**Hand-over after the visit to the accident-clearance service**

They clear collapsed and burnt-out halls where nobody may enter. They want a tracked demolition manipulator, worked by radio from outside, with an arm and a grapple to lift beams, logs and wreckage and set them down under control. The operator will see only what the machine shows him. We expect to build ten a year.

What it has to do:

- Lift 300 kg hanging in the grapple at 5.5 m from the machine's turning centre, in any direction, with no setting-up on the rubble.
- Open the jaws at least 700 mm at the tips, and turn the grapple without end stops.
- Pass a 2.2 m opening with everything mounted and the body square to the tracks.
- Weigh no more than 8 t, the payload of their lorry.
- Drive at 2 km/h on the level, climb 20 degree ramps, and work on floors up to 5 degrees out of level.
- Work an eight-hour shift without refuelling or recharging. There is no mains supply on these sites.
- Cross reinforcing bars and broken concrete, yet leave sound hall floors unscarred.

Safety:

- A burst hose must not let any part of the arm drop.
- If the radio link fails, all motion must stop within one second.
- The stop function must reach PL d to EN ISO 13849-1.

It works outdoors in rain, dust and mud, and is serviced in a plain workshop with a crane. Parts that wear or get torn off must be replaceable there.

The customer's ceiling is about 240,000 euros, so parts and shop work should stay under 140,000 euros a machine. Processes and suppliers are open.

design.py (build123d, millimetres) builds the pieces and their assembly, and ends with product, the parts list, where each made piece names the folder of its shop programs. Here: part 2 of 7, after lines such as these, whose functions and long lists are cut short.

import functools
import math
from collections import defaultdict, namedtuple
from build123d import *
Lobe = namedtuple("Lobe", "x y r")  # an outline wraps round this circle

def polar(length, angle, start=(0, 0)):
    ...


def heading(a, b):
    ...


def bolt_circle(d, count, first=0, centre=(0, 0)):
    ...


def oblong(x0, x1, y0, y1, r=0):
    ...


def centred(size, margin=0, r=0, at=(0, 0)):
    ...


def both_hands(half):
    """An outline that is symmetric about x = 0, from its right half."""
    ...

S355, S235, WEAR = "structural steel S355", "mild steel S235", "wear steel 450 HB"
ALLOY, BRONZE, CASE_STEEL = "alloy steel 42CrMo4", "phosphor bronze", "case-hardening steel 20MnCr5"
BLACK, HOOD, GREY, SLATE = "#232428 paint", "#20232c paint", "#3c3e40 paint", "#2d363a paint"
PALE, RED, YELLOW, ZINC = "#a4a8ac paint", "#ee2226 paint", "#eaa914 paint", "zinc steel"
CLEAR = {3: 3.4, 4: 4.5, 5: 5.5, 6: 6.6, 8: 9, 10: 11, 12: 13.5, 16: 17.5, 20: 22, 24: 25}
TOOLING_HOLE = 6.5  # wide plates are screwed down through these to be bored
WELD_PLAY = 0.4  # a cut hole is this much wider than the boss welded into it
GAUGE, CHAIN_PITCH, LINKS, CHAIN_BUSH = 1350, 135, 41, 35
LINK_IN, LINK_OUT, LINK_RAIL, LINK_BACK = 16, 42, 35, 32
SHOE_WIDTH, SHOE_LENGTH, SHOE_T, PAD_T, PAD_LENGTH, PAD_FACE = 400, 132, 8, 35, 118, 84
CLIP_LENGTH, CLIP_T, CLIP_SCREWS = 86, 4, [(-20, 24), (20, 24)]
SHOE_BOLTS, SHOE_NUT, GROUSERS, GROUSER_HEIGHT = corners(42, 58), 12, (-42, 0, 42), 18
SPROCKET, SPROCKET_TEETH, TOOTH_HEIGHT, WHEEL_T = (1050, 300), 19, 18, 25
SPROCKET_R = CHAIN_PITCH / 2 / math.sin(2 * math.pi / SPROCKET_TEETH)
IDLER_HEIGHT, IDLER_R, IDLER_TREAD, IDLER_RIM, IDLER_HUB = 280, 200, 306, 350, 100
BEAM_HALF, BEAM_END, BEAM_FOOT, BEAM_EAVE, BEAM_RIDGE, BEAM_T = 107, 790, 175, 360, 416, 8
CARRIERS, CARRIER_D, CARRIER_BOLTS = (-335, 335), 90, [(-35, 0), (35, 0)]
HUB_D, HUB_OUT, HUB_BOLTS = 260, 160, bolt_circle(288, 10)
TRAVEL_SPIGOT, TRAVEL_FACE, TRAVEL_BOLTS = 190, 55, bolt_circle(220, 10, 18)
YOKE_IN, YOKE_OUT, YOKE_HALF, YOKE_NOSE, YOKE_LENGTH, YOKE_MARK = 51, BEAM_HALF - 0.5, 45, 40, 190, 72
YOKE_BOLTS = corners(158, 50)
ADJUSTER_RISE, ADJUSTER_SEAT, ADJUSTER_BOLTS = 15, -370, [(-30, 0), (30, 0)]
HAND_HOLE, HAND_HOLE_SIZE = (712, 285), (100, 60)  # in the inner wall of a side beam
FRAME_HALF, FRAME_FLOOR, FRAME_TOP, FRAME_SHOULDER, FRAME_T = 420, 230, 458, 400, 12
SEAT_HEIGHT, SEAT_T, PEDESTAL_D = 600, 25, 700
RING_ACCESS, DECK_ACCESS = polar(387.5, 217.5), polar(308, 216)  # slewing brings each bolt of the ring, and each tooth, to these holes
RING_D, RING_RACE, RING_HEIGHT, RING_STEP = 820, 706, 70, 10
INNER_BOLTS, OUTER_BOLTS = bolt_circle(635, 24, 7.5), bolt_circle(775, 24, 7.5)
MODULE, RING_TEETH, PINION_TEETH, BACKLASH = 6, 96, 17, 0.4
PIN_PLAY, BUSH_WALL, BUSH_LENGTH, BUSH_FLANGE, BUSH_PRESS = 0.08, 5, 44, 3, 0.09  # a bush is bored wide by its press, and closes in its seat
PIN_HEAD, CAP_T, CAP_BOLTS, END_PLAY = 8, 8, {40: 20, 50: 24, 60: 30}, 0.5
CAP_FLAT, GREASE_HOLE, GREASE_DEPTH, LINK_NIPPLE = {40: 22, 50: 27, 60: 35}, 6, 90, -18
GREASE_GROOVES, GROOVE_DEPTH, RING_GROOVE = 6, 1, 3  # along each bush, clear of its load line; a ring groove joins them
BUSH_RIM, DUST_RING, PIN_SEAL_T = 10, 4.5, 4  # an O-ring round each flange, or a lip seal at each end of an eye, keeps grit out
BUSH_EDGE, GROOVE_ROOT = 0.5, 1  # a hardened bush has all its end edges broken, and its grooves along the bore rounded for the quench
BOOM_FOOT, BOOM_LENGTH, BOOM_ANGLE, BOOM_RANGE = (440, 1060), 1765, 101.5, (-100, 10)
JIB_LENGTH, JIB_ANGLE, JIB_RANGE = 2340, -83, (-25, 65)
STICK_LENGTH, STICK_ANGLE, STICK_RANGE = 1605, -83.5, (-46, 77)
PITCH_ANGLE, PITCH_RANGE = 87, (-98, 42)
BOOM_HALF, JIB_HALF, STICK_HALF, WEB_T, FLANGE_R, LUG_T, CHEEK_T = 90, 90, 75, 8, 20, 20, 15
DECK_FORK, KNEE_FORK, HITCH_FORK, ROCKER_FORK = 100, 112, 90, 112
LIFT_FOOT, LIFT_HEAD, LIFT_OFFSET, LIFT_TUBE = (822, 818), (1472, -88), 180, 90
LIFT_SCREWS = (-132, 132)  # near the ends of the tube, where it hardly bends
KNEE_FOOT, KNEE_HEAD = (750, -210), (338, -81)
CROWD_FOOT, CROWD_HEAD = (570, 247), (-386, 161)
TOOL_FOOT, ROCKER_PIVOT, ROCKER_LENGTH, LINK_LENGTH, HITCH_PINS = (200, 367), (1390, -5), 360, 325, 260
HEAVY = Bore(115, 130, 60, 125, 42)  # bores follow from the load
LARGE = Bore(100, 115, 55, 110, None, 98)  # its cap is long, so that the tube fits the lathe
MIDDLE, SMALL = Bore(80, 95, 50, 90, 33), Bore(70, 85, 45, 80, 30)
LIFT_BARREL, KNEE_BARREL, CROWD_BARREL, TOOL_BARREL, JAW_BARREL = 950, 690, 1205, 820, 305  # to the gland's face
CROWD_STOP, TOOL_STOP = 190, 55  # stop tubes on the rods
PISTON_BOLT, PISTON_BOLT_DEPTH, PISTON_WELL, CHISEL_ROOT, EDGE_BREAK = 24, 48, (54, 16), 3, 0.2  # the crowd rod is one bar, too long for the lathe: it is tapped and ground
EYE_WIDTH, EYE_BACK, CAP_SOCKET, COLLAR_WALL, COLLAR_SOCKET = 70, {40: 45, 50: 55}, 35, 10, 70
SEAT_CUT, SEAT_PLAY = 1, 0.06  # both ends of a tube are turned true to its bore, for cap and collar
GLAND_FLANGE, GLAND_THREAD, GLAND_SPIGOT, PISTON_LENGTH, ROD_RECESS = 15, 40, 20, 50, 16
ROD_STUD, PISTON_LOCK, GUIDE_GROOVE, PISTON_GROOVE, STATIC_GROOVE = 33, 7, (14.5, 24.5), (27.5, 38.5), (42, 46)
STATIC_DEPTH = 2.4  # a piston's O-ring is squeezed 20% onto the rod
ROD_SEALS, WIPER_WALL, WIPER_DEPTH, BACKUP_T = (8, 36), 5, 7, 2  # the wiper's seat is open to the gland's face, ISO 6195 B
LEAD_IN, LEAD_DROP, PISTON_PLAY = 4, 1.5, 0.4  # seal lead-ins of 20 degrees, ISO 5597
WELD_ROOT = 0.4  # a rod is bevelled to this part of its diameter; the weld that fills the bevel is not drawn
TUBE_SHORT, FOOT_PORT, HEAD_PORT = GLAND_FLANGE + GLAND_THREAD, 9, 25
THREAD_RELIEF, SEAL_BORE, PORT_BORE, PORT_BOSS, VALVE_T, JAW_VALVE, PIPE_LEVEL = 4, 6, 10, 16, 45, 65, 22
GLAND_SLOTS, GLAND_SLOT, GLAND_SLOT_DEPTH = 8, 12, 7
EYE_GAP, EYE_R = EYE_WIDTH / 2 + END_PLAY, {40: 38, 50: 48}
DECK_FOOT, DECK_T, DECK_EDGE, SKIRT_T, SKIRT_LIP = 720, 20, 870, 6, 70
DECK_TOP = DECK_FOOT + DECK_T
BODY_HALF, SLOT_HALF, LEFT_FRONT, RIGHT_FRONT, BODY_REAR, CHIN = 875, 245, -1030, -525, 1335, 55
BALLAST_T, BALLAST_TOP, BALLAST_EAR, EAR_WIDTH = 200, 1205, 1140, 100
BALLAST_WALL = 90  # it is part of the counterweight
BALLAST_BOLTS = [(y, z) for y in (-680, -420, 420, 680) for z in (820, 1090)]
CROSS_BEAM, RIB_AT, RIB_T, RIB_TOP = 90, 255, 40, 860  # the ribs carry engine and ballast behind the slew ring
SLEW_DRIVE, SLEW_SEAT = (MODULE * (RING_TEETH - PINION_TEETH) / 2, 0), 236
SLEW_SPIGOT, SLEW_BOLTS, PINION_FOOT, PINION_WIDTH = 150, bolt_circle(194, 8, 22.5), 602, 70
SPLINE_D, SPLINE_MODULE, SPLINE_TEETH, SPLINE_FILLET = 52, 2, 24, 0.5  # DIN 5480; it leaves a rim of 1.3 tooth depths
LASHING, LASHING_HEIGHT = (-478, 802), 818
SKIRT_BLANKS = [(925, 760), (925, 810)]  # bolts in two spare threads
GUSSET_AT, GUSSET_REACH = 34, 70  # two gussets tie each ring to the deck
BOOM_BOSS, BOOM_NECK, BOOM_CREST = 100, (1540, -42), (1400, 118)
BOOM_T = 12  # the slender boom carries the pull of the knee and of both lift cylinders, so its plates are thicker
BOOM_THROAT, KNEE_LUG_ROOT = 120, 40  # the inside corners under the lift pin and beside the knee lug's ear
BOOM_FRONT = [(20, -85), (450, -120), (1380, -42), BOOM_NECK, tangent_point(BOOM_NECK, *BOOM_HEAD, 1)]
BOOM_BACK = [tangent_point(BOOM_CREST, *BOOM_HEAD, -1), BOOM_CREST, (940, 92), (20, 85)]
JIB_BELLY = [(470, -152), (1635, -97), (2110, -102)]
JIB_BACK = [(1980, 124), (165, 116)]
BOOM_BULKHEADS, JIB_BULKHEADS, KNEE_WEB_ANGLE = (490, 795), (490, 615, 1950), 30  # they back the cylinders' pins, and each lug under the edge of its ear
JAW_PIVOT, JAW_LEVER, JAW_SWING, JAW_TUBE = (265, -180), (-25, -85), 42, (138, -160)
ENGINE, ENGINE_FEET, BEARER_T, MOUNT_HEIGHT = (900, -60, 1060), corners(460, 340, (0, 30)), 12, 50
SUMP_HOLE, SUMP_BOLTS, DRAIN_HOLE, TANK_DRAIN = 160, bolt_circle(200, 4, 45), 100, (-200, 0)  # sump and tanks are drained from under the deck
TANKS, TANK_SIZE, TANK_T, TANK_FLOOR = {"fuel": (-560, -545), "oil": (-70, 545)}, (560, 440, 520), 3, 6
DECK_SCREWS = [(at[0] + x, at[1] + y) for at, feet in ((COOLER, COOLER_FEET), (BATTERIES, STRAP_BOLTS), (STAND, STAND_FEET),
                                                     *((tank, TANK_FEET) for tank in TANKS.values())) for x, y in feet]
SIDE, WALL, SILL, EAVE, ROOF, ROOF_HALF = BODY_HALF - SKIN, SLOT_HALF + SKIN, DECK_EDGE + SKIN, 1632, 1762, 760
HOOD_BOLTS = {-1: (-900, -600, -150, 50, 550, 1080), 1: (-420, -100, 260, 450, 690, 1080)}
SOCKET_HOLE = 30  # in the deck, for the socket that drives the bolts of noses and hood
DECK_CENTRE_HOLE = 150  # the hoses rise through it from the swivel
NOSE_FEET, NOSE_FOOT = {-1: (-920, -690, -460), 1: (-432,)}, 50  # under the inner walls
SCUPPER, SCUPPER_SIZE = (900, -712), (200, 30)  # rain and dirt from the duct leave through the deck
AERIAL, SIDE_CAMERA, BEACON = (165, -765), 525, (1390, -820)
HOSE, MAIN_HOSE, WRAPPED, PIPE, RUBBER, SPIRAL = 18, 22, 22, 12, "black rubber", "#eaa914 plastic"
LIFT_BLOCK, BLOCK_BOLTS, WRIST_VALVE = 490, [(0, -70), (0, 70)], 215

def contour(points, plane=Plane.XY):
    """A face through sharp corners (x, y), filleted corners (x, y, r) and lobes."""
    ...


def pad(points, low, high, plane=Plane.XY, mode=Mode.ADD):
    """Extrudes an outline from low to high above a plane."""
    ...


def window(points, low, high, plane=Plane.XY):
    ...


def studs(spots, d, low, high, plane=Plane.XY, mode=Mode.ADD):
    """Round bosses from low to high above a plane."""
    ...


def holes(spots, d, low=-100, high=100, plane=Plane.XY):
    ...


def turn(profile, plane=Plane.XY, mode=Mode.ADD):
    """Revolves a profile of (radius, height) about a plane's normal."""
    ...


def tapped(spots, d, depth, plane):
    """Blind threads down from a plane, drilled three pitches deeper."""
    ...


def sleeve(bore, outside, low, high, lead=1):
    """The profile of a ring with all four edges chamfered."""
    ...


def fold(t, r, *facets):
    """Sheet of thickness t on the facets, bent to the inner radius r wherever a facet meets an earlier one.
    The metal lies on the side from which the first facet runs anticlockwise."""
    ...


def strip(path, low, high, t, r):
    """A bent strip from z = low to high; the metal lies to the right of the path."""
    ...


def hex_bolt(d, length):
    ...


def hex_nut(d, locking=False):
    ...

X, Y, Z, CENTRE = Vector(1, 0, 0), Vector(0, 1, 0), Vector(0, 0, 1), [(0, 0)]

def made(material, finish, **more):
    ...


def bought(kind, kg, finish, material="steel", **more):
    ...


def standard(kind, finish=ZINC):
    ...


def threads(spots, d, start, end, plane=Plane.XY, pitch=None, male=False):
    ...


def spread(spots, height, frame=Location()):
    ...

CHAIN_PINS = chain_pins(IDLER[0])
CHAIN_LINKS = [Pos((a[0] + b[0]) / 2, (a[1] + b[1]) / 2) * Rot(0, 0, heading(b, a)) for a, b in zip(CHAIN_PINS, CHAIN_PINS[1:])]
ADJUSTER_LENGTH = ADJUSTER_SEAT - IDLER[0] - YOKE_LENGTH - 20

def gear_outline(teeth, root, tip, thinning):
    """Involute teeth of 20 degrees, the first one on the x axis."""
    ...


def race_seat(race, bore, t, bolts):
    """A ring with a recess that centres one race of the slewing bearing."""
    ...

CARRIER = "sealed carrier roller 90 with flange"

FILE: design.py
@bought(CARRIER, 3.5, BLACK)
def make_carrier_shell():
    with BuildPart() as p:
        turn([(0, 35), (15.05, 35), (15.05, -50), (CARRIER_D / 2, -50, 4), (CARRIER_D / 2, 50, 4), (28, 50), (28, 55), (0, 55)])
    return p.part


TRAVEL = "hydraulic travel drive: axial-piston motor 34 cm3, two-stage planetary gearbox 53:1, spring brake, face seals"


@bought(TRAVEL, 34, BLACK, threads=threads(TRAVEL_BOLTS, 12, -TRAVEL_FACE, 20 - TRAVEL_FACE))
def make_travel_motor():
    spigot = TRAVEL_SPIGOT / 2 - 0.05
    with BuildPart() as p:
        turn([(0, -190), (80, -190), (spigot, -170), (spigot, -TRAVEL_FACE), (124, -TRAVEL_FACE), (124, 20 - TRAVEL_FACE), (80, 20 - TRAVEL_FACE), (80, 60), (0, 60)])
        pad(oblong(-55, 55, -70, 70, 10), -240, -190)  # counterbalance valve
        holes(TRAVEL_BOLTS, 12)
    return p.part


@bought(TRAVEL, 38, BLACK, threads=threads(HUB_BOLTS, 12, -WHEEL_T / 2, -34))
def make_travel_hub():
    r = HUB_D / 2 - 0.05
    with BuildPart() as p:
        turn([(80.05, -34), (157, -34), (157, -WHEEL_T / 2), (r, -WHEEL_T / 2), (r, HUB_OUT, 6), (0, HUB_OUT), (0, 60.1), (80.05, 60.1)])
        holes(HUB_BOLTS, 12)
        holes(bolt_circle(228, 12), 12, HUB_OUT - 3, HUB_OUT)  # cover screws
        holes([(0, 0), (0, 75), (0, -75)], 20, HUB_OUT - 4, HUB_OUT)  # oil plugs
    return p.part


@made(WEAR, BLACK)
def make_sprocket():
    seat = CHAIN_BUSH / 2 + 0.3
    gap = contour([Lobe(SPROCKET_R, 0, seat), (SPROCKET_R + 25, -36), (SPROCKET_R + 25, 36)])
    with BuildPart() as p:
        studs(CENTRE, 2 * (SPROCKET_R + TOOTH_HEIGHT), 0, WHEEL_T)
        extrude([Rot(0, 0, 360 * k / SPROCKET_TEETH) * gap for k in range(SPROCKET_TEETH)], WHEEL_T, dir=Z, mode=Mode.SUBTRACT)
        holes(CENTRE, HUB_D)
        holes(HUB_BOLTS, CLEAR[12])
    return p.part


IDLER_UNIT = "front idler 350 for 135 pitch chain, oil-filled, floating face seals, with slide blocks"


@bought(IDLER_UNIT, 27, GREY)
def make_idler_wheel():
    tread, guide = IDLER_TREAD / 2, WHEEL_T / 2
    half = [(25.05, IDLER_HUB / 2), (45, IDLER_HUB / 2), (50, guide), (tread - 32, guide), (tread - 28, 3 * guide), (tread, 3 * guide), (tread, guide), (IDLER_RIM / 2, guide)]
    with BuildPart() as p:
        turn([*half, *((r, -z) for r, z in reversed(half))])
        holes(bolt_circle(172, 6), 50)
    return p.part


@bought(IDLER_UNIT, 19, BLACK, threads=threads(YOKE_BOLTS, 12, -YOKE_LENGTH, 24 - YOKE_LENGTH, Plane.ZY))
def make_idler_shaft():
    with BuildPart() as p:
        studs(CENTRE, 50, -YOKE_IN, YOKE_IN)
        for hand in (-1, 1):  # each block bears on its cheek and guides with its whole length
            pad([(-YOKE_NOSE, -YOKE_HALF, 12), (YOKE_LENGTH, -YOKE_HALF), (YOKE_LENGTH, YOKE_HALF), (-YOKE_NOSE, YOKE_HALF, 12)], *sorted((hand * YOKE_IN, hand * YOKE_OUT)))
            window(centred((4, 2 * YOKE_HALF), at=(YOKE_MARK, 0)), *sorted((hand * (YOKE_OUT - 2), hand * YOKE_OUT)))
        holes(YOKE_BOLTS, 12, -YOKE_LENGTH, 24 - YOKE_LENGTH, Plane.ZY)
    return p.part


@made(S355, BLACK)
def make_yoke_bridge():
    with BuildPart() as p:
        pad(oblong(0.5 - BEAM_HALF, BEAM_HALF - 0.5, -YOKE_HALF, YOKE_HALF, 8), 0, 20)
        holes([(x, ADJUSTER_RISE) for x, _ in ADJUSTER_BOLTS] + YOKE_BOLTS, CLEAR[12])
    return p.part


@standard("ISO4026 M10x20")
def make_shaft_screw():
    with BuildPart() as p:
        turn([(0, -20), (3.5, -20), (5, -18.5), (5, 0), (0, 0)])
        window(bolt_circle(5.8, 6), -5, 0)
    return p.part


# The drive's peak torque loads the idler with 62 kN; the whole recoil slackens the chain by less than half a pitch
@bought("track adjuster: grease cylinder 60 with caged recoil spring, 65 kN preload, stop after 30 mm", 26, BLACK, threads=threads(ADJUSTER_BOLTS, 12, 0, 20))
def make_track_adjuster():
    coils = [(r, 220 + 38 * k + dz) for k in range(7) for r, dz in ((36, 0), (59, 7), (59, 21), (36, 28))]
    seat = [(36, ADJUSTER_LENGTH - 18), (59, ADJUSTER_LENGTH - 18), (59, ADJUSTER_LENGTH), (20, ADJUSTER_LENGTH)]
    valve = (0, ADJUSTER_LENGTH - HAND_HOLE[0] - ADJUSTER_SEAT)
    with BuildPart() as p:
        turn([(0, 0), (42, 0), (42, 25), (30, 25), (30, 70), (42, 70), (42, 194), (59, 194), (59, 210), (36, 210), *coils, *seat,
              (20, ADJUSTER_LENGTH + 35), (15, ADJUSTER_LENGTH + 40), (0, ADJUSTER_LENGTH + 40)])
        pad(bolt_circle(22, 6, 0, valve), 38, 50, Plane.YZ)  # grease valve
        studs([valve], 7, 50, 59, Plane.YZ)
        holes(ADJUSTER_BOLTS, 12, 0, 20)
    return p.part


@bought("sealed track chain 5535 mm long, pitch 135 mm, 41 links, with four captive M12 shoe nuts a link", 135, "#4a4540 paint",
        threads=[t for link in CHAIN_LINKS for t in threads(SHOE_BOLTS, 12, SHOE_NUT, 0, Plane(link * Rot(-90, 0, 0)))])
def make_track_chain():
    half, rows = CHAIN_PITCH / 2, {x for x, _ in SHOE_BOLTS}
    side = both_hands([(half - 12, -LINK_RAIL), Lobe(half, 0, 24), (36, LINK_BACK)])
    with BuildSketch() as band:
        add([link * contour(side) for link in CHAIN_LINKS])
        add([link * contour(oblong(x - 13, x + 13, -16, 0)) for link in CHAIN_LINKS for x in rows], mode=Mode.SUBTRACT)
    with BuildPart() as p:
        for z in (LINK_IN, -LINK_OUT):
            extrude(Pos(0, 0, z) * band.sketch, LINK_OUT - LINK_IN, dir=Z)
        studs(CHAIN_PINS[1:], CHAIN_BUSH, -LINK_OUT - 3, LINK_OUT + 3)
        for d, low, high in ((12.5, SHOE_NUT, LINK_BACK), (12, 0, SHOE_NUT)):
            with Locations(*(place for link in CHAIN_LINKS for place in spread(SHOE_BOLTS, (low + high) / 2, link * Rot(-90, 0, 0)))):
                Cylinder(d / 2, high - low, mode=Mode.SUBTRACT)
    return p.part


def grousers(play, mode):
    for x in GROUSERS:
        rib = both_hands([(8 + play, 0), (5 + play, GROUSER_HEIGHT)])
        pad([(x + dx, z) for dx, z in rib], -SHOE_WIDTH / 2, SHOE_WIDTH / 2, Plane.XZ, mode)


@bought("triple-grouser track shoe 400 for 135 pitch chain, rolled and hardened boron steel, four holes", 5.4, BLACK)
def make_track_shoe():
    with BuildPart() as p:
        pad(centred((SHOE_LENGTH, SHOE_WIDTH)), -SHOE_T, 0)
        grousers(0, Mode.ADD)
        holes(SHOE_BOLTS, 12.5)
    return p.part


TRACK_PAD = "clip-on rubber track pad 400 for 135 pitch, vulcanised on a steel core that is keyed between the grousers, with its end clips"


@bought(TRACK_PAD, 1.9, "black rubber", "rubber NR")
def make_track_pad():
    with BuildPart() as p:
        pad(both_hands([(PAD_LENGTH / 2, 0), (PAD_FACE / 2, PAD_T)]), -SHOE_WIDTH / 2, SHOE_WIDTH / 2, Plane.XZ)
        grousers(0.2, Mode.SUBTRACT)
        holes(SHOE_BOLTS, 24, 0, 10)
    return p.part


@bought(TRACK_PAD, 0.14, ZINC)
def make_pad_clip():
    """It is screwed to the pad's core, and hooks under the shoe."""
    with BuildPart() as p:
        pad(both_hands([(CLIP_LENGTH / 2, -CLIP_T), (CLIP_LENGTH / 2, 20), (CLIP_LENGTH / 2 - 5, 38, 4)]), 0, CLIP_T)
        pad(oblong(-CLIP_LENGTH / 2, CLIP_LENGTH / 2, -CLIP_T, 0), -18, 0)
        holes(CLIP_SCREWS, 9, 1, CLIP_T)
    return p.part


# ---------------------------------------------------------------- pivots


def boss(pin, outside, width):
    """A tube for two bushes; the width is taken over their flanges."""
    end = width / 2 - BUSH_FLANGE
    with BuildPart() as p:
        turn(sleeve(pin + 2 * BUSH_WALL, outside, -end, end))
    return p.part


def o_ring(bore, cord=3):
    with BuildPart() as p:
        Torus((bore + cord) / 2, cord / 2)
    return p.part


def groove_outline(pin):
    """The corners of this broach cut the grease grooves."""
    return bolt_circle(pin + 2 * GROOVE_DEPTH, GREASE_GROOVES, 180 / GREASE_GROOVES)


def rounded_groove_outline(pin):
    return [(*corner, GROOVE_ROOT) for corner in groove_outline(pin)]


def flanged_bush(pin):
    bore, seat, rim = (pin + BUSH_PRESS) / 2, pin / 2 + BUSH_WALL + BUSH_PRESS / 2, pin / 2 + BUSH_RIM
    with BuildPart() as p:
        turn([(bore, -BUSH_LENGTH), (seat - 0.6, -BUSH_LENGTH), (seat, 2 - BUSH_LENGTH), (seat, -BUSH_FLANGE),
              (rim, -BUSH_FLANGE), (rim, 0), (bore + 1.5, 0), (bore, -1.5)])
        window(groove_outline(pin), -BUSH_LENGTH, 0)
    return p.part


@made(BRONZE, "bronze")
def make_bush_50():
    return flanged_bush(50)


@made(BRONZE, "bronze")
def make_bush_60():
    return flanged_bush(60)


@made(BRONZE, "bronze")
def make_bush_40():
    return flanged_bush(40)


@bought("O-ring 60 x 4.5", 0.004, RUBBER, "rubber NBR")
def make_dust_ring_40():
    return o_ring(40 + 2 * BUSH_RIM, DUST_RING)


@bought("O-ring 70 x 4.5", 0.005, RUBBER, "rubber NBR")
def make_dust_ring_50():
    return o_ring(50 + 2 * BUSH_RIM, DUST_RING)


@bought("O-ring 80 x 4.5", 0.005, RUBBER, "rubber NBR")
def make_dust_ring_60():
    return o_ring(60 + 2 * BUSH_RIM, DUST_RING)


def pin_seal(pin):
    """z = 0 at the eye's face. The lip points outward, so that old grease can leave, and is drawn a little into the pin."""
    r, case = pin / 2, pin / 2 + BUSH_WALL
    with BuildPart() as p:
        turn([(r + 1.5, -PIN_SEAL_T), (case, -PIN_SEAL_T), (case, 0), (case - 1.5, 0), (case - 1.5, -2), (r + 2, -2), (r + 0.7, -0.3),
              (r - 0.45, -0.3), (r - 0.45, -1.5), (r, -1.8)])
    return p.part


@bought("steel-cased pin dust seal 40 x 50 x 4", 0.009, RUBBER, "rubber NBR")
def make_pin_seal_40():
    return pin_seal(40)


@bought("steel-cased pin dust seal 50 x 60 x 4", 0.011, RUBBER, "rubber NBR")
def make_pin_seal_50():
    return pin_seal(50)


def plain_bush(pin, width, feeds, hardened=False):
    """It lies between the two seals of an eye of this width."""
    bore, seat, half = (pin + BUSH_PRESS) / 2, pin / 2 + BUSH_WALL + BUSH_PRESS / 2, width / 2 - PIN_SEAL_T
    with BuildPart() as p:
        turn([(bore, -half), (seat - 0.6, -half), (seat, 2 - half), (seat, half), (bore + 1.5, half), (bore, half - 1.5)])
        if hardened:
            turn([(bore, -half), (bore + BUSH_EDGE, -half), (bore, BUSH_EDGE - half)], mode=Mode.SUBTRACT)
            turn([(seat, half), (seat - BUSH_EDGE, half), (seat, half - BUSH_EDGE)], mode=Mode.SUBTRACT)
        turn(oblong(bore - 1, pin / 2 + GROOVE_DEPTH + 0.5, -RING_GROOVE / 2, RING_GROOVE / 2), mode=Mode.SUBTRACT)
        window(rounded_groove_outline(pin) if hardened else groove_outline(pin), -half, half)
        for z in feeds:
            holes([(z, 0)], GREASE_HOLE, 0, 100, Plane.ZX)
    return p.part


def pin_tube(pin, outside, length):
    """A welded-in seat in which a pin stands still."""
    with BuildPart() as p:
        turn(sleeve(pin, outside, 0, length))
    return p.part


def pivot_pin(d, grip, feeds):
    r = (d - PIN_PLAY) / 2
    with BuildPart() as p:
        turn([(0, -grip), (r - 1.5, -grip), (r, 4 - grip), (r, 0), (d / 2 + 8, 0), (d / 2 + 8, PIN_HEAD - 1), (d / 2 + 7, PIN_HEAD), (0, PIN_HEAD)])
        tapped(bolt_circle(CAP_BOLTS[d], 2), 10, 20, Plane.XY.offset(-grip).reverse())
        if feeds:  # greaseway
            tapped(CENTRE, 10, 10, Plane.XY.offset(PIN_HEAD))
            turn([(0, 0), (4.25, 0), (4.25, -GREASE_DEPTH - 4), (0, -GREASE_DEPTH - 6.55)], mode=Mode.SUBTRACT)
            holes([(0, -feed) for feed in feeds], GREASE_HOLE, 0, d, Plane.XZ)
    return p.part


def pin_cap(d, outside):
    with BuildPart() as p:
        studs(CENTRE, outside, 0, CAP_T)
        window(oblong(-outside, outside, CAP_FLAT[d], outside), 0, CAP_T)
        holes(bolt_circle(CAP_BOLTS[d], 2), CLEAR[10])
    return p.part


def cap_stop(half):
    with BuildPart() as p:
        pad(both_hands([(half, 0), (half, 4), (half - 10, 10, 10)]), 0, CAP_T)
    return p.part


@made(S355, BLACK)
def make_cap_stop():
    return cap_stop(21)


@made(S355, RED)
def make_jaw_cap_stop():
    return cap_stop(18)


@made(S355, BLACK)
def make_pin_cap_60():
    return pin_cap(60, 96)


@made(S355, BLACK)
def make_pin_cap_50():
    return pin_cap(50, 80)


@made(S355, RED)
def make_pin_cap_40():
    return pin_cap(40, 58)


@standard("ISO4026 M8x8")
def make_set_screw():
    with BuildPart() as p:
        turn([(0, -8), (2.75, -8), (4, -6.75), (4, 0), (0, 0)])
        window(bolt_circle(4.6, 6), -3, 0)
    return p.part


@bought("grease nipple DIN 71412 A, M10", 0.01, ZINC, threads=threads(CENTRE, 10, 0, -6, male=True))
def make_grease_nipple():
    with BuildPart() as p:
        turn([(0, -6), (5, -6), (5, 0), (3, 4), (2.4, 8), (3.2, 10), (2, 12), (0, 12)])
        pad(bolt_circle(12.7, 6), 0, 4)
    return p.part


# ---------------------------------------------------------------- cylinders


def ram_eye(pin):
    with BuildPart() as p:
        pad([Lobe(0, 0, EYE_R[pin]), (EYE_BACK[pin], -34), (EYE_BACK[pin], 34)], -EYE_WIDTH / 2, EYE_WIDTH / 2)
        holes(CENTRE, pin + 2 * BUSH_WALL)
        holes(CENTRE, 10, 0, 100, Plane.ZX)  # grease nipple
    return p.part


def ram_cap(size):
    socket, outside, top = size.tube / 2 - SEAT_CUT, size.tube / 2 + COLLAR_WALL, size.floor + CAP_SOCKET
    with BuildPart() as p:
        turn([(0, 0), (outside - 5, 0), (outside, 5), (outside, top - 2), (outside - 2, top), (socket + 1, top), (socket, top - 1), (socket, size.floor), (0, size.floor)])
        holes([(size.floor + FOOT_PORT, 0)], PORT_BORE, 0, 100, Plane.ZX)
    return p.part


def ram_tube(size, barrel, pin=50):
    """It is honed once cap, collar and ports are welded on."""
    length, bore, outside = barrel - EYE_BACK[pin] - size.floor - TUBE_SHORT, size.bore / 2, size.tube / 2
    seat, collar = outside - SEAT_CUT - SEAT_PLAY / 2, length - COLLAR_SOCKET
    with BuildPart() as p:
        turn([(bore, 0), (seat - 0.5, 0), (seat, 1), (seat, CAP_SOCKET), (outside, CAP_SOCKET + 3), (outside, collar - 3), (seat, collar),
              (seat, length - 1), (seat - 0.5, length), (bore + LEAD_DROP, length), (bore, length - LEAD_IN)])
        holes([(FOOT_PORT, 0), (length - HEAD_PORT, 0)], PORT_BORE, 0, 100, Plane.ZX)
    return p.part


def ram_collar(size):
    socket, outside, thread = size.tube / 2 - SEAT_CUT, size.tube / 2 + COLLAR_WALL, size.thread / 2
    with BuildPart() as p:
        turn([(socket, 1 - COLLAR_SOCKET), (socket + 1, -COLLAR_SOCKET), (outside - 2, -COLLAR_SOCKET), (outside, 2 - COLLAR_SOCKET),
              (outside, GLAND_THREAD - 1), (outside - 1, GLAND_THREAD), (thread + 1, GLAND_THREAD), (thread + 0.4, GLAND_THREAD - 1),
              (thread + 0.4, GLAND_THREAD - SEAL_BORE), (thread, GLAND_THREAD - SEAL_BORE), (thread, 0), (socket, 0)])
        holes([(-HEAD_PORT, 0)], PORT_BORE, 0, 100, Plane.ZX)
    return p.part


def ram_gland(size):
    """z = 0 at the tube's end."""
    rod, spigot, thread = size.rod / 2 + 0.05, size.bore / 2 - 0.05, size.thread / 2
    outside, top, wiper = size.tube / 2 + COLLAR_WALL, GLAND_THREAD + GLAND_FLANGE, size.rod / 2 + WIPER_WALL
    with BuildPart() as p:
        turn([(rod, 1 - GLAND_SPIGOT), (rod + 1, -GLAND_SPIGOT), (spigot - 1, -GLAND_SPIGOT), (spigot, 3 - GLAND_SPIGOT), (spigot, 2), (thread - 2, 2), (thread, 4),
              (thread, GLAND_THREAD), (outside, GLAND_THREAD), (outside, top - 2), (outside - 2, top),
              (wiper + 0.5, top), (wiper, top - 1), (wiper, top - WIPER_DEPTH), (rod, top - WIPER_DEPTH)])
        turn(oblong(thread - 2, thread + 1, GLAND_THREAD - THREAD_RELIEF, GLAND_THREAD), mode=Mode.SUBTRACT)  # holds the O-ring, squeezed 20%
        for z in ROD_SEALS:
            turn(oblong(rod - 1, size.rod / 2 + 4, z, z + 7), mode=Mode.SUBTRACT)
        for k in range(GLAND_SLOTS):  # for the hook spanner
            ends = (polar(outside + reach, 360 * k / GLAND_SLOTS) for reach in (GLAND_SLOT / 2 - GLAND_SLOT_DEPTH, GLAND_SLOT))
            window([Lobe(*at, GLAND_SLOT / 2) for at in ends], GLAND_THREAD, top)
    return p.part

def ram_piston(size):
    """Its recess centres it on the rod. It is screwed onto the stud and locked by a set screw, or bolted to a rod that has none.
    Only its guide ring, its seal and the two back-up rings touch the bore."""
    land, neck, recess, socket = (size.bore - PISTON_PLAY) / 2, size.bore / 2 - 6, PISTON_LENGTH - ROD_RECESS, size.rod / 2 + 0.05
    hole = (size.stud or CLEAR[PISTON_BOLT]) / 2
    with BuildPart() as p:
        turn([(hole, 0), (neck, 0), (neck, 12), (land - 1, 12), (land, 13), (land, 41), (land - 1, 42), (neck, 42), (neck, PISTON_LENGTH),
              (socket + 0.5, PISTON_LENGTH), (socket, PISTON_LENGTH - 1), (socket, recess), (hole, recess)])
        turn(oblong(size.bore / 2 - 2.5, land + 1, *GUIDE_GROOVE), mode=Mode.SUBTRACT)
        turn(oblong(size.bore / 2 - 4, land + 1, *PISTON_GROOVE), mode=Mode.SUBTRACT)
        if size.stud:
            turn(oblong(socket - 1, size.rod / 2 + STATIC_DEPTH, *STATIC_GROOVE), mode=Mode.SUBTRACT)
            holes([(PISTON_LOCK, 0)], 8, 0, 100, Plane.ZX)
            for x, y in bolt_circle(size.stud / 2 + neck, 2):  # for the pin spanner
                turn([(0, 0), (4, 0), (4, 7), (0, 9.4)], Plane((x, y, 0)), Mode.SUBTRACT)
        else:
            holes(CENTRE, 2 * hole + 6, recess - STATIC_DEPTH, recess)  # the O-ring seals on the rod's ground end
            holes(CENTRE, PISTON_WELL[0], 0, PISTON_WELL[1])
    return p.part


def piston_thread(size):
    return threads(CENTRE, size.stud, PISTON_LENGTH - ROD_RECESS, 0, pitch=2)


def rod_length(size, shut, pin):
    return shut - 2 * EYE_BACK[pin] - size.floor - PISTON_LENGTH + ROD_RECESS


def ram_rod(size, shut, pin=50):
    """z = 0 at the shoulder for the piston."""
    r, stud, length, bevel = size.rod / 2, size.stud / 2, rod_length(size, shut, pin), (1 - WELD_ROOT) * size.rod / 2
    with BuildPart() as p:
        turn([(0, -ROD_STUD), (stud - 1.5, -ROD_STUD), (stud, 1.5 - ROD_STUD), (stud, 0), (r - LEAD_DROP, 0), (r, LEAD_IN),
              (r, length - bevel), (r - bevel, length), (0, length)])
        turn(oblong(stud - 1.5, stud, -THREAD_RELIEF, 0), mode=Mode.SUBTRACT)
    return p.part


def rod_thread(size):
    return threads(CENTRE, size.stud, -THREAD_RELIEF, -ROD_STUD, pitch=2, male=True)


def guide_ring(size):
    with BuildPart() as p:
        turn(oblong(size.bore / 2 - 2.5, size.bore / 2 - 0.05, GUIDE_GROOVE[0] + 0.15, GUIDE_GROOVE[1] - 0.15))
        window(oblong(0, size.bore, -1.5, 1.5), *GUIDE_GROOVE)
    return p.part


def seal_ring(bore, outside, lip):
    """A lipped ring, drawn a little into the face on which it runs."""
    a, b = bore / 2, outside / 2
    with BuildPart() as p:
        turn([(a, 0.3), (b, 0.3), *[(b + 0.6, 3.5)] * (lip > 0), (b, 6.7), (a, 6.7), *[(a - 0.6, 3.5)] * (lip < 0)])
    return p.part


def backup_ring(size):
    with BuildPart() as p:
        turn(oblong(size.bore / 2 - 4, size.bore / 2, 0, BACKUP_T))
    return p.part


def wiper_ring(size):
    """Its steel case is pressed in; its lip stands out of the gland, and is drawn a little into the rod."""
    r, case = size.rod / 2, size.rod / 2 + WIPER_WALL
    with BuildPart() as p:
        turn([(r + 1, 0), (case, 0), (case, WIPER_DEPTH), (r + 2.5, WIPER_DEPTH), (r + 0.7, WIPER_DEPTH + 3), (r - 0.3, WIPER_DEPTH + 3), (r + 1, WIPER_DEPTH - 2)])
    return p.part


def turned_to(point, angle, origin=(0, 0)):
    return polar(math.hypot(*point), heading((0, 0), point) + angle, origin)


def knuckle(pitch):
    """Where rockers, link and tool cylinder meet, in the stick's axes."""
    pin = polar(HITCH_PINS, pitch, (STICK_LENGTH, 0))
    span = math.dist(ROCKER_PIVOT, pin)
    swing = math.acos((ROCKER_LENGTH**2 + span**2 - LINK_LENGTH**2) / (2 * ROCKER_LENGTH * span))
    return polar(ROCKER_LENGTH, heading(ROCKER_PIVOT, pin) + math.degrees(swing), ROCKER_PIVOT)


def shut_length(foot, head):
    """The piston bottoms just beyond the end of the joint's range."""
    return int(math.dist(foot, head)) - 1


LIFT_SHUT = shut_length(LIFT_FOOT, turned_to(LIFT_HEAD, BOOM_ANGLE + BOOM_RANGE[0], BOOM_FOOT))
KNEE_SHUT = shut_length(KNEE_FOOT, turned_to(KNEE_HEAD, JIB_ANGLE + JIB_RANGE[0], (BOOM_LENGTH, 0)))
CROWD_SHUT = shut_length(CROWD_FOOT, turned_to(CROWD_HEAD, STICK_ANGLE + STICK_RANGE[1], (JIB_LENGTH, 0)))
TOOL_SHUT = shut_length(TOOL_FOOT, knuckle(PITCH_ANGLE + PITCH_RANGE[1]))
JAW_SHUT = 2 * int(turned_to(JAW_LEVER, -JAW_SWING, JAW_PIVOT)[0]) - 1


@made(S355, BLACK)
def make_cylinder_eye():
    return ram_eye(50)


@made(S355, BLACK)
def make_jaw_cylinder_eye():
    return ram_eye(40)


@made(BRONZE, "bronze")
def make_eye_bush_50():
    return plain_bush(50, EYE_WIDTH, (0, LINK_NIPPLE))


@made(CASE_STEEL, "blackened steel")
def make_hardened_eye_bush_50():
    return plain_bush(50, EYE_WIDTH, (0,), hardened=True)


@made(BRONZE, "bronze")
def make_eye_bush_40():
    return plain_bush(40, EYE_WIDTH, (0,))


@made(S355, BLACK)
def make_cylinder_cap_115():
    return ram_cap(HEAVY)


@made(S355, BLACK, threads=threads(CENTRE, HEAVY.thread, GLAND_THREAD - SEAL_BORE, 0, pitch=2))
def make_cylinder_collar_115():
    return ram_collar(HEAVY)


@made("cast iron", BLACK, threads=threads(CENTRE, HEAVY.thread, GLAND_THREAD - THREAD_RELIEF, 2, pitch=2, male=True))
def make_cylinder_gland_115():
    return ram_gland(HEAVY)


@made(S355, "steel", threads=piston_thread(HEAVY))
def make_cylinder_piston_115():
    return ram_piston(HEAVY)


@bought("guide band of polyester fabric, 9.7 x 2.5, cut for a 115 bore, ISO 10766", 0.01, "#3f6f78 plastic", "fabric")
def make_guide_ring_115():
    return guide_ring(HEAVY)


@bought("O-ring 60 x 3", 0.001, "black rubber", "rubber NBR")
def make_piston_ring_115():
    return o_ring(HEAVY.rod - 0.6)


@bought("piston seal 115 x 107 x 6.4", 0.008, "black rubber", "rubber NBR")
def make_piston_seal_115():
    return seal_ring(HEAVY.bore - 8, HEAVY.bore, 1)


@bought("back-up ring 115 x 107 x 2, polyester elastomer 55 Shore D, 400 bar", 0.003, "#d9772b plastic", "TPE")
def make_backup_ring_115():
    return backup_ring(HEAVY)


@bought("rod seal 60 x 68 x 6.4", 0.005, "black rubber", "rubber NBR")
def make_rod_seal_60():
    return seal_ring(HEAVY.rod, HEAVY.rod + 8, -1)


@bought("steel-cased rod wiper 60 x 70 x 7/10", 0.02, "black rubber", "rubber NBR")
def make_rod_wiper_60():
    return wiper_ring(HEAVY)


@bought("O-ring 120 x 3", 0.002, "black rubber", "rubber NBR")
def make_gland_ring_115():
    return o_ring(HEAVY.thread - 4.6)


@made(S355, BLACK)
def make_cylinder_cap_100():
    return ram_cap(LARGE)


@made(S355, BLACK, threads=threads(CENTRE, LARGE.thread, GLAND_THREAD - SEAL_BORE, 0, pitch=2))
def make_cylinder_collar_100():
    return ram_collar(LARGE)


@made("cast iron", BLACK, threads=threads(CENTRE, LARGE.thread, GLAND_THREAD - THREAD_RELIEF, 2, pitch=2, male=True))
def make_cylinder_gland_100():
    return ram_gland(LARGE)


@made(S355, "steel")
def make_cylinder_piston_100():
    return ram_piston(LARGE)


@bought("guide band of polyester fabric, 9.7 x 2.5, cut for a 100 bore, ISO 10766", 0.01, "#3f6f78 plastic", "fabric")
def make_guide_ring_100():
    return guide_ring(LARGE)


@bought("O-ring 25 x 3", 0.001, "black rubber", "rubber NBR")
def make_piston_ring_100():
    return o_ring(CLEAR[PISTON_BOLT])


@bought("piston seal 100 x 92 x 6.4", 0.008, "black rubber", "rubber NBR")
def make_piston_seal_100():
    return seal_ring(LARGE.bore - 8, LARGE.bore, 1)


@bought("back-up ring 100 x 92 x 2, polyester elastomer 55 Shore D, 400 bar", 0.003, "#d9772b plastic", "TPE")
def make_backup_ring_100():
    return backup_ring(LARGE)


@bought("rod seal 55 x 63 x 6.4", 0.005, "black rubber", "rubber NBR")
def make_rod_seal_55():
    return seal_ring(LARGE.rod, LARGE.rod + 8, -1)


@bought("steel-cased rod wiper 55 x 65 x 7/10", 0.02, "black rubber", "rubber NBR")
def make_rod_wiper_55():
    return wiper_ring(LARGE)


@bought("O-ring 105 x 3", 0.002, "black rubber", "rubber NBR")
def make_gland_ring_100():
    return o_ring(LARGE.thread - 4.6)


@made(S355, BLACK)
def make_cylinder_cap_80():
    return ram_cap(MIDDLE)


@made(S355, BLACK, threads=threads(CENTRE, MIDDLE.thread, GLAND_THREAD - SEAL_BORE, 0, pitch=2))
def make_cylinder_collar_80():
    return ram_collar(MIDDLE)


@made("cast iron", BLACK, threads=threads(CENTRE, MIDDLE.thread, GLAND_THREAD - THREAD_RELIEF, 2, pitch=2, male=True))
def make_cylinder_gland_80():
    return ram_gland(MIDDLE)


@made(S355, "steel", threads=piston_thread(MIDDLE))
def make_cylinder_piston_80():
    return ram_piston(MIDDLE)


@bought("guide band of polyester fabric, 9.7 x 2.5, cut for a 80 bore, ISO 10766", 0.01, "#3f6f78 plastic", "fabric")
def make_guide_ring_80():
    return guide_ring(MIDDLE)


@bought("O-ring 50 x 3", 0.001, "black rubber", "rubber NBR")
def make_piston_ring_80():
    return o_ring(MIDDLE.rod - 0.6)


@bought("piston seal 80 x 72 x 6.4", 0.008, "black rubber", "rubber NBR")
def make_piston_seal_80():
    return seal_ring(MIDDLE.bore - 8, MIDDLE.bore, 1)


@bought("back-up ring 80 x 72 x 2, polyester elastomer 55 Shore D, 400 bar", 0.003, "#d9772b plastic", "TPE")
def make_backup_ring_80():
    return backup_ring(MIDDLE)


@bought("rod seal 50 x 58 x 6.4", 0.005, "black rubber", "rubber NBR")
def make_rod_seal_50():
    return seal_ring(MIDDLE.rod, MIDDLE.rod + 8, -1)


@bought("steel-cased rod wiper 50 x 60 x 7/10", 0.02, "black rubber", "rubber NBR")
def make_rod_wiper_50():
    return wiper_ring(MIDDLE)


@bought("O-ring 85 x 3", 0.002, "black rubber", "rubber NBR")
def make_gland_ring_80():
    return o_ring(MIDDLE.thread - 4.6)


@made(S355, BLACK)
def make_cylinder_cap_70():
    return ram_cap(SMALL)


@made(S355, BLACK, threads=threads(CENTRE, SMALL.thread, GLAND_THREAD - SEAL_BORE, 0, pitch=2))
def make_cylinder_collar_70():
    return ram_collar(SMALL)


@made("cast iron", BLACK, threads=threads(CENTRE, SMALL.thread, GLAND_THREAD - THREAD_RELIEF, 2, pitch=2, male=True))
def make_cylinder_gland_70():
    return ram_gland(SMALL)


@made(S355, "steel", threads=piston_thread(SMALL))
def make_cylinder_piston_70():
    return ram_piston(SMALL)


@bought("guide band of polyester fabric, 9.7 x 2.5, cut for a 70 bore, ISO 10766", 0.01, "#3f6f78 plastic", "fabric")
def make_guide_ring_70():
    return guide_ring(SMALL)


@bought("O-ring 45 x 3", 0.001, "black rubber", "rubber NBR")
def make_piston_ring_70():
    return o_ring(SMALL.rod - 0.6)


@bought("piston seal 70 x 62 x 6.4", 0.008, "black rubber", "rubber NBR")
def make_piston_seal_70():
    return seal_ring(SMALL.bore - 8, SMALL.bore, 1)


@bought("back-up ring 70 x 62 x 2, polyester elastomer 55 Shore D, 400 bar", 0.003, "#d9772b plastic", "TPE")
def make_backup_ring_70():
    return backup_ring(SMALL)


@bought("rod seal 45 x 53 x 6.4", 0.005, "black rubber", "rubber NBR")
def make_rod_seal_45():
    return seal_ring(SMALL.rod, SMALL.rod + 8, -1)


@bought("steel-cased rod wiper 45 x 55 x 7/10", 0.02, "black rubber", "rubber NBR")
def make_rod_wiper_45():
    return wiper_ring(SMALL)


@bought("O-ring 75 x 3", 0.002, "black rubber", "rubber NBR")
def make_gland_ring_70():
    return o_ring(SMALL.thread - 4.6)


@made(S355, BLACK)
def make_port_boss():
    with BuildPart() as p:
        turn([(8, 0), (16, 0), (16, PORT_BOSS - 1), (15, PORT_BOSS), (8, PORT_BOSS)])  # port M16 x 1.5, ISO 9974-1
    return p.part


@made(S355, BLACK)
def make_lift_barrel():
    return ram_tube(MIDDLE, LIFT_BARREL)


@made(S355, "chrome", threads=rod_thread(MIDDLE))
def make_lift_rod():
    return ram_rod(MIDDLE, LIFT_SHUT)


@made(S355, BLACK)
def make_knee_barrel():
    return ram_tube(HEAVY, KNEE_BARREL)


@made(S355, "chrome", threads=rod_thread(HEAVY))
def make_knee_rod():
    return ram_rod(HEAVY, KNEE_SHUT)


@made(S355, BLACK)
def make_crowd_barrel():
    return ram_tube(LARGE, CROWD_BARREL)


@made(S355, "chrome")
def make_crowd_rod():
    """It lies along x. Its end is a chisel, so that the eye's weld fuses the whole section from both sides.
    The gland is slid on over a fitting cone, which screws into the tapped end."""
    r, length = LARGE.rod / 2, rod_length(LARGE, CROWD_SHUT, 50)
    with BuildPart() as p:
        turn([(0, 0), (r - EDGE_BREAK, 0), (r, LEAD_IN), (r, length), (0, length)], Plane.YZ)
        for hand in (-1, 1):
            root, rim = hand * CHISEL_ROOT / 2, hand * (CHISEL_ROOT / 2 + r)
            window([(length, root), (length, rim), (length - r, rim)], -2 * r, 2 * r, Plane.XZ)
        tapped(CENTRE, PISTON_BOLT, PISTON_BOLT_DEPTH, Plane.YZ.reverse())
    return p.part


@made(S355, BLACK)
def make_tool_barrel():
    return ram_tube(SMALL, TOOL_BARREL)


@made(S355, "chrome", threads=rod_thread(SMALL))
def make_tool_rod():
    return ram_rod(SMALL, TOOL_SHUT)


@made(S355, BLACK)
def make_jaw_barrel():
    return ram_tube(MIDDLE, JAW_BARREL, 40)


@made(S355, "chrome", threads=rod_thread(MIDDLE))
def make_jaw_rod():
    return ram_rod(MIDDLE, JAW_SHUT, 40)  # bottomed, the toe of its weld stays 12 off the gland


@made(S235, "steel")
def make_crowd_stop_tube():
    with BuildPart() as p:
        turn(oblong(LARGE.rod / 2 + 0.5, 38, 0, CROWD_STOP))
        holes([(25, 0)], 8, 0, 100, Plane.ZX)
    return p.part


@made(S235, "steel")
def make_tool_stop_tube():
    with BuildPart() as p:
        turn(oblong(SMALL.rod / 2 + 0.5, 31, 0, TOOL_STOP))
        holes([(25, 0)], 8, 0, 100, Plane.ZX)
    return p.part


@bought("double load-holding valve, banjo-mounted, 350 bar, 60 l/min", 2.4, PALE)
def make_holding_valve():
    with BuildPart() as p:
        pad(oblong(-32, 32, -30, 150, 4), 0, VALVE_T)
        studs([(70, 22), (120, 22)], 24, -44, 44, Plane.YZ)  # cartridges
        holes(CENTRE, 16.5)
    return p.part


@bought("double load-holding valve, banjo-mounted, 60 l/min, with shock reliefs: foot side 120 bar, rod side 350 bar", 2.4, PALE)
def make_crowd_holding_valve():  # the long rod is never pushed harder than 94 kN; it would buckle at 378 kN
    with BuildPart() as p:
        add(make_holding_valve())
    return p.part


@bought("double pilot-operated check valve, banjo-mounted, 350 bar, 30 l/min", 1.2, PALE)
def make_jaw_holding_valve():
    with BuildPart() as p:
        pad(oblong(-28, 28, -20, JAW_VALVE, 4), 0, VALVE_T)
        holes(CENTRE, 16.5)
    return p.part


@bought("banjo bolt DIN 7643, M16 x 1.5, with sealing rings", 0.08, ZINC, threads=threads(CENTRE, 16, -42, -60, pitch=1.5, male=True))
def make_banjo_bolt():
    with BuildPart() as p:
        add(hex_bolt(16, 60))
        holes(CENTRE, PORT_BORE, -60, -20)
    return p.part


@bought("port elbow M16 x 1.5, 12 L, with face seal", 0.12, ZINC, threads=threads(CENTRE, 16, 0, -12, pitch=1.5, male=True))
def make_port_elbow():
    with BuildPart() as p:
        studs(CENTRE, 16, -12, 0)
        pad(bolt_circle(27, 6), 0, 8)
        pad(oblong(-11, 11, -11, 30, 4), 8, 40)
        holes(CENTRE, PORT_BORE, -12, 25)
    return p.part


# ---------------------------------------------------------------- deck and slew drive


def hood_bolts(hand):
    return [(x, hand * (BODY_HALF - 45)) for x in HOOD_BOLTS[hand]]


def nose_feet(hand):
    return [(x, hand * (WALL + NOSE_FOOT / 2)) for x in NOSE_FEET[hand]]


@made(S355, BLACK)
def make_deck_plate():
    side, ear, tongue = BODY_HALF - SKIRT_T, BODY_HALF - EAR_WIDTH - 3, DECK_FORK + LUG_T + 15
    left, right = LEFT_FRONT + CHIN + 7, RIGHT_FRONT + CHIN + 7
    with BuildPart() as p:
        pad([(left, -side), (BALLAST_EAR - 3, -side), (BALLAST_EAR - 3, -ear), (BODY_REAR, -ear), (BODY_REAR, ear), (BALLAST_EAR - 3, ear), (BALLAST_EAR - 3, side),
             (right, side), (right, tongue, 40), (-800, tongue), (-800, -tongue), (-700, -tongue, 20), (-700, -SLOT_HALF, 20), (left, -SLOT_HALF)], 0, DECK_T)
        holes(CENTRE, DECK_CENTRE_HOLE)
        holes([DECK_ACCESS], 64)
        holes(hood_bolts(-1) + hood_bolts(1), SOCKET_HOLE)
        holes(nose_feet(-1) + nose_feet(1), CLEAR[10])
        holes([(x + TANK_DRAIN[0], y + TANK_DRAIN[1]) for x, y in TANKS.values()], DRAIN_HOLE)
        holes([ENGINE[:2]], SUMP_HOLE)
        holes(SUMP_BOLTS, 10, plane=Plane((*ENGINE[:2], 0)))
        window(centred(SCUPPER_SIZE, 0, 12, SCUPPER), 0, DECK_T)
        holes([SLEW_DRIVE], SLEW_SEAT + WELD_PLAY)
        holes(DECK_SCREWS + [(-LIFT_BLOCK, y) for _, y in BLOCK_BOLTS], 10)
    return p.part


@made(S355, BLACK)
def make_slew_drive_seat():
    with BuildPart() as p:
        studs(CENTRE, SLEW_SEAT, 0, DECK_T)
        holes(CENTRE, SLEW_SPIGOT)
        holes(SLEW_BOLTS, 12)
    return p.part


@made(S355, BLACK)
def make_sump_cover():
    with BuildPart() as p:
        studs(CENTRE, SUMP_HOLE + 75, 0, SKIRT_T)
        holes(SUMP_BOLTS, CLEAR[10])
    return p.part


@bought("rubber blanking plug for a 64 hole", 0.03, RUBBER, "rubber NBR")
def make_deck_plug():
    with BuildPart() as p:
        turn([(0, 0), (28, 0), (28, -16), (31, -16), (32.2, -12), (32.2, 0), (37, 0), (37, 3), (0, 3)])
    return p.part


@made(S355, BLACK)
def make_deck_ring():
    return race_seat(RING_D, RING_RACE + 10, DECK_FOOT - SEAT_HEIGHT - RING_STEP - RING_HEIGHT, OUTER_BOLTS)


@made(S355, BLACK)
def make_deck_cheek():
    with BuildPart() as p:
        pad([(-CROSS_BEAM, DECK_TOP), (800, DECK_TOP), Lobe(*LIFT_FOOT, 64), Lobe(*BOOM_FOOT, 95), (-CROSS_BEAM, RIB_TOP)], 0, LUG_T)
        holes([BOOM_FOOT], 110 + WELD_PLAY)
        holes([LIFT_FOOT], LIFT_TUBE + WELD_PLAY)
    return p.part


@made(S355, BLACK)
def make_foot_pin_tube():
    return pin_tube(60, 110, LUG_T)


@made(S355, BLACK)
def make_cross_beam():
    with BuildPart() as p:
        pad(oblong(-RIB_AT, RIB_AT, DECK_TOP, RIB_TOP), 0, FRAME_T)
    return p.part


@made(S355, BLACK)
def make_deck_rib():
    rear = BODY_REAR - BALLAST_WALL
    with BuildPart() as p:
        pad([(-400, DECK_TOP), (rear, DECK_TOP), (rear, 960), (rear - 15, 960), (1200, RIB_TOP, 25), (-250, RIB_TOP), (-400, 780)], 0, RIB_T)
    return p.part


@made(S355, BLACK)
def make_ballast_wall():
    with BuildPart() as p:
        pad(both_hands([(760, DECK_TOP), (760, 1150, 30)]), 0, BALLAST_WALL)
        holes(BALLAST_BOLTS, CLEAR[20])
    return p.part


def side_skirt(hand, front):
    y, lip, rear = hand * BODY_HALF, hand * (BODY_HALF - SKIRT_LIP), BALLAST_EAR - 3
    edge = [(rear, y, DECK_EDGE), (front, y, DECK_EDGE)]
    with BuildPart() as p:
        fold(SKIRT_T, 14, [(front + CHIN, y, DECK_FOOT), (rear, y, DECK_FOOT), *edge][::hand],
             [edge[0], (front + 16, y, DECK_EDGE), (front + 16, lip, DECK_EDGE), (rear, lip, DECK_EDGE)])
        holes(hood_bolts(hand), CLEAR[8], DECK_EDGE - 10, DECK_EDGE)
        holes([(max(x, front + 200), LASHING_HEIGHT) for x in LASHING], CLEAR[16], -900, 900, Plane.XZ)
        holes(SKIRT_BLANKS, 8, -900, 900, Plane.XZ)
    return p.part


@made(S355, BLACK)
def make_left_skirt():
    return side_skirt(-1, LEFT_FRONT)


@made(S355, BLACK)
def make_right_skirt():
    return side_skirt(1, RIGHT_FRONT)


def chin(pocket):
    half = (BODY_HALF - SKIRT_T - SLOT_HALF) / 2
    with BuildPart() as p:
        pad(oblong(-half, half, 0, math.hypot(CHIN, DECK_EDGE - DECK_FOOT) - 3), -SKIRT_T, 0)
        if pocket:
            window(oblong(-32, 108, 30, 130, 8), -SKIRT_T, 0)
    return p.part


@made(S355, BLACK)
def make_left_chin():
    return chin(True)


@made(S355, BLACK)
def make_right_chin():
    return chin(False)


@made(S355, BLACK)
def make_swivel_stop():
    with BuildPart() as p:
        pad(oblong(-75, CROSS_BEAM, -DECK_FORK, DECK_FORK), 0, WEB_T)
        window(oblong(-45.5, 45.5, -45.5, 45.5, 8), 0, WEB_T)
    return p.part


@bought("bolt-on lashing ring M16, 4 t", 0.8, YELLOW)
def make_lashing_ring():
    return lifting_ring(65)


@made(S355, BLACK)
def make_lashing_plate():
    with BuildPart() as p:
        pad(both_hands([(70, DECK_TOP - LASHING_HEIGHT), (70, 28, 8)]), 0, FRAME_T)
        holes(CENTRE, CLEAR[16])
    return p.part


@made(S355, BLACK)
def make_lashing_gusset():
    foot = DECK_TOP - LASHING_HEIGHT
    with BuildPart() as p:
        pad([(0, foot), (GUSSET_REACH, foot), (GUSSET_REACH, foot + 12, 6), (18, 22, 6), (0, 22)], -FRAME_T / 2, FRAME_T / 2)
    return p.part


@standard("ISO7040 M16")
def make_lock_nut_m16():
    return hex_nut(16, True)


@standard("ISO4032 M6", "steel")
def make_nut_m6():
    return hex_nut(6)


@standard("ISO4032 M8", "steel")
def make_nut_m8():
    return hex_nut(8)


@standard("ISO4032 M10", "steel")
def make_nut_m10():
    return hex_nut(10)


@standard("ISO4032 M16", "steel")
def make_nut_m16():
    return hex_nut(16)


def spline_outline(under=0, thinner=0):
    """The hole in the hub, or the shaft with its play. The involute flanks are drawn straight"""
    tip, root = SPLINE_D / 2 - under, SPLINE_D / 2 - SPLINE_MODULE - under
    half = lambda r: (math.pi * SPLINE_MODULE / 2 - thinner) / 2 + ((SPLINE_D - SPLINE_MODULE) / 2 - r) * math.tan(math.radians(30))
    tooth = [(r, hand * math.degrees(half(r) / r)) for r, hand in ((root, -1), (tip, -1), (tip, 1), (root, 1))]
    return [polar(r, 360 * k / SPLINE_TEETH + angle) for k in range(SPLINE_TEETH) for r, angle in tooth]


SLEW_UNIT = "hydraulic slew drive: piston motor 32 cm3, planetary gearbox 20:1, spring brake, cross-port relief, output spline DIN 5480 W 52 x 2 x 24"


@bought(SLEW_UNIT, 42, BLACK)
def make_slew_drive():
    spigot = SLEW_SPIGOT / 2 - 0.05
    with BuildPart() as p:
        turn([(35.05, -55), (spigot - 2, -55), (spigot, -52), (spigot, 0), (112, 0), (112, 20), (82, 20), (82, 170), (70, 180), (70, 280), (0, 280),
              (0, 120.1), (60.1, 120.1), (60.1, 79.9), (35.05, 79.9)])
        pad(oblong(-55, 55, -60, 60, 8), 280, 335)
        holes(SLEW_BOLTS, CLEAR[12])
    return p.part


@bought(SLEW_UNIT, 8, "steel", threads=threads(CENTRE, 16, PINION_FOOT + 1 - DECK_TOP, PINION_FOOT + 35 - DECK_TOP))
def make_slew_shaft():
    end, shoulder, r = PINION_FOOT + 1 - DECK_TOP, PINION_FOOT + PINION_WIDTH - DECK_TOP, SPLINE_D / 2 - SPLINE_MODULE - 0.3
    with BuildPart() as p:
        turn([(0, end), (r - 1, end), (r, end + 1), (r, shoulder), (35, shoulder), (35, 80), (60, 80), (60, 120), (0, 120)])
        pad(spline_outline(0.2, 0.04), end + 2, shoulder)
        holes(CENTRE, 16, end, end + 34)
    return p.part


@made(ALLOY, "steel")
def make_slew_pinion():
    pitch = MODULE * PINION_TEETH / 2
    with BuildPart() as p:
        extrude(gear_outline(PINION_TEETH, pitch - 1.25 * MODULE, pitch + MODULE, BACKLASH / 2), PINION_WIDTH, dir=Z)
        window([(*at, SPLINE_FILLET * (k % 4 in (1, 2))) for k, at in enumerate(spline_outline())], 0, PINION_WIDTH)
    return p.part


@made(S355, ZINC)
def make_pinion_washer():
    with BuildPart() as p:
        studs(CENTRE, 76, 0, WEB_T)
        holes(CENTRE, CLEAR[16])
    return p.part


@made(S235, BLACK)
def make_ballast():
    with BuildPart() as p:
        pad(oblong(-BODY_HALF, BODY_HALF, DECK_FOOT, BALLAST_TOP, 10), 0, BALLAST_T)
        tapped([(y, -z) for y, z in BALLAST_BOLTS], 20, 45, Plane.XY.reverse())
        tapped([(BEACON[0] - BODY_REAR, BEACON[1])], 10, 18, Plane.ZX.offset(BALLAST_TOP))
    return p.part


@made(S235, BLACK)
def make_ballast_ear():
    with BuildPart() as p:
        pad(oblong(BALLAST_EAR, BODY_REAR, DECK_FOOT, DECK_EDGE - 2), 0, EAR_WIDTH)
    return p.part


# ---------------------------------------------------------------- boom, jib and stick


def on_edge(edge, x):
    a, b = next((a, b) for a, b in zip(edge, edge[1:]) if min(a[0], b[0]) <= x <= max(a[0], b[0]))
    return (x, a[1] + (b[1] - a[1]) * (x - a[0]) / (b[0] - a[0]))


def seat_on(edge, x):
    """Axes on an edge of a section, with y pointing out of it."""
    onward = math.copysign(1, edge[1][0] - edge[0][0])
    return Pos(*on_edge(edge, x)) * Rot(0, 0, heading(on_edge(edge, x + onward), on_edge(edge, x)))


def box_flange(edge, half, t=WEB_T):
    with BuildPart() as p:
        strip(edge[::-1], t - half, half - t, t, FLANGE_R)
    return p.part


def bulkhead(x, upper, lower, half, t=WEB_T):
    """It stands between the flanges, from x onward."""
    top, foot = min(on_edge(upper, at)[1] for at in (x, x + t)), max(on_edge(lower, at)[1] for at in (x, x + t))
    return box_flange([(x, top - t), (x, foot + t)], half, t)


def pin_web(pin, start, end, half, short=0):
    """It carries a cylinder's force from the two tubes of its pin out to the side plates, and is notched round the eye."""
    notch, gap = EYE_R[pin] + 8, EYE_GAP + 1.5
    right = [(start, short - half), (notch + 4, short - half, 4), (notch + 4, -half)] if short else [(start, -half)]
    with BuildPart() as p:
        pad([*right, (end, -half), (end, half), (start, half), (start, gap), (notch, gap, 6), (notch, -gap, 6), (start, -gap)], -LUG_T / 2, LUG_T / 2)
    return p.part


def cylinder_lug(edge, first, last, pin, *back, root=15):
    toe, out = on_edge(edge, last), math.copysign(1, pin[1])
    with BuildPart() as p:
        pad([on_edge(edge, first), toe, (last, toe[1] + 10 * out), (pin[0] + 48, toe[1] + 26 * out, root), Lobe(*pin, 49), *back], 0, LUG_T)
        holes([pin], 50)
        holes([(pin[0] - 90, pin[1] - 45 * out), (pin[0], pin[1] - 75 * out)], TOOLING_HOLE)
    return p.part


@made(S355, BLACK)
def make_boom_web():
    with BuildPart() as p:
        pad([Lobe(0, 0, 84), *BOOM_FRONT[:2], (*BOOM_FRONT[2], BOOM_THROAT), Lobe(*LIFT_HEAD, 62), (1570, -58, 80), Lobe(BOOM_LENGTH, 0, 70), *BOOM_BACK[1:]], 0, BOOM_T)
        holes([(0, 0), (BOOM_LENGTH, 0)], BOOM_BOSS + WELD_PLAY)
        holes([LIFT_HEAD], LIFT_TUBE + WELD_PLAY)
    return p.part


@made(S355, BLACK)
def make_boom_front():
    return box_flange(BOOM_FRONT, BOOM_HALF, BOOM_T)


@made(S355, BLACK)
def make_boom_back():
    return box_flange(BOOM_BACK, BOOM_HALF, BOOM_T)


@made(S355, BLACK)
def make_boom_lower_bulkhead():
    return bulkhead(BOOM_BULKHEADS[0], BOOM_BACK, BOOM_FRONT, BOOM_HALF, BOOM_T)


@made(S355, BLACK)
def make_boom_upper_bulkhead():
    return bulkhead(BOOM_BULKHEADS[1], BOOM_BACK, BOOM_FRONT, BOOM_HALF, BOOM_T)


@made(S355, BLACK)
def make_boom_foot_boss():
    return boss(60, BOOM_BOSS, 2 * (DECK_FORK - END_PLAY))


@made(S355, BLACK)
def make_boom_head_boss():
    return boss(60, BOOM_BOSS, 2 * (KNEE_FORK - END_PLAY))


@made(S355, BLACK)
def make_lift_pin_tube():
    half = LIFT_OFFSET - EYE_GAP
    with BuildPart() as p:
        add(pin_tube(50, LIFT_TUBE, 2 * half))
        holes([(0, half + z) for z in LIFT_SCREWS], 10, 0, 100, Plane.XZ)
    return p.part


@made(S355, BLACK)
def make_knee_lug():
    return cylinder_lug(BOOM_FRONT, 470, 900, KNEE_FOOT, root=KNEE_LUG_ROOT)


@made(S355, BLACK)
def make_jib_web():
    with BuildPart() as p:
        pad([(175, -98), (330, -160, 150), *JIB_BELLY, (2230, -100, 150), Lobe(JIB_LENGTH, 0, 72), (2130, 130, 400), *JIB_BACK], 0, WEB_T)
        holes([KNEE_HEAD], 80 + WELD_PLAY)
        holes([(JIB_LENGTH, 0)], 100 + WELD_PLAY)
    return p.part


@made(S355, BLACK)
def make_jib_belly():
    return box_flange(JIB_BELLY, JIB_HALF)

@made(S355, BLACK)
def make_jib_back():
    return box_flange(JIB_BACK, JIB_HALF)


@made(S355, BLACK)
def make_jib_rear_bulkhead():
    return bulkhead(JIB_BULKHEADS[0], JIB_BACK, JIB_BELLY, JIB_HALF)
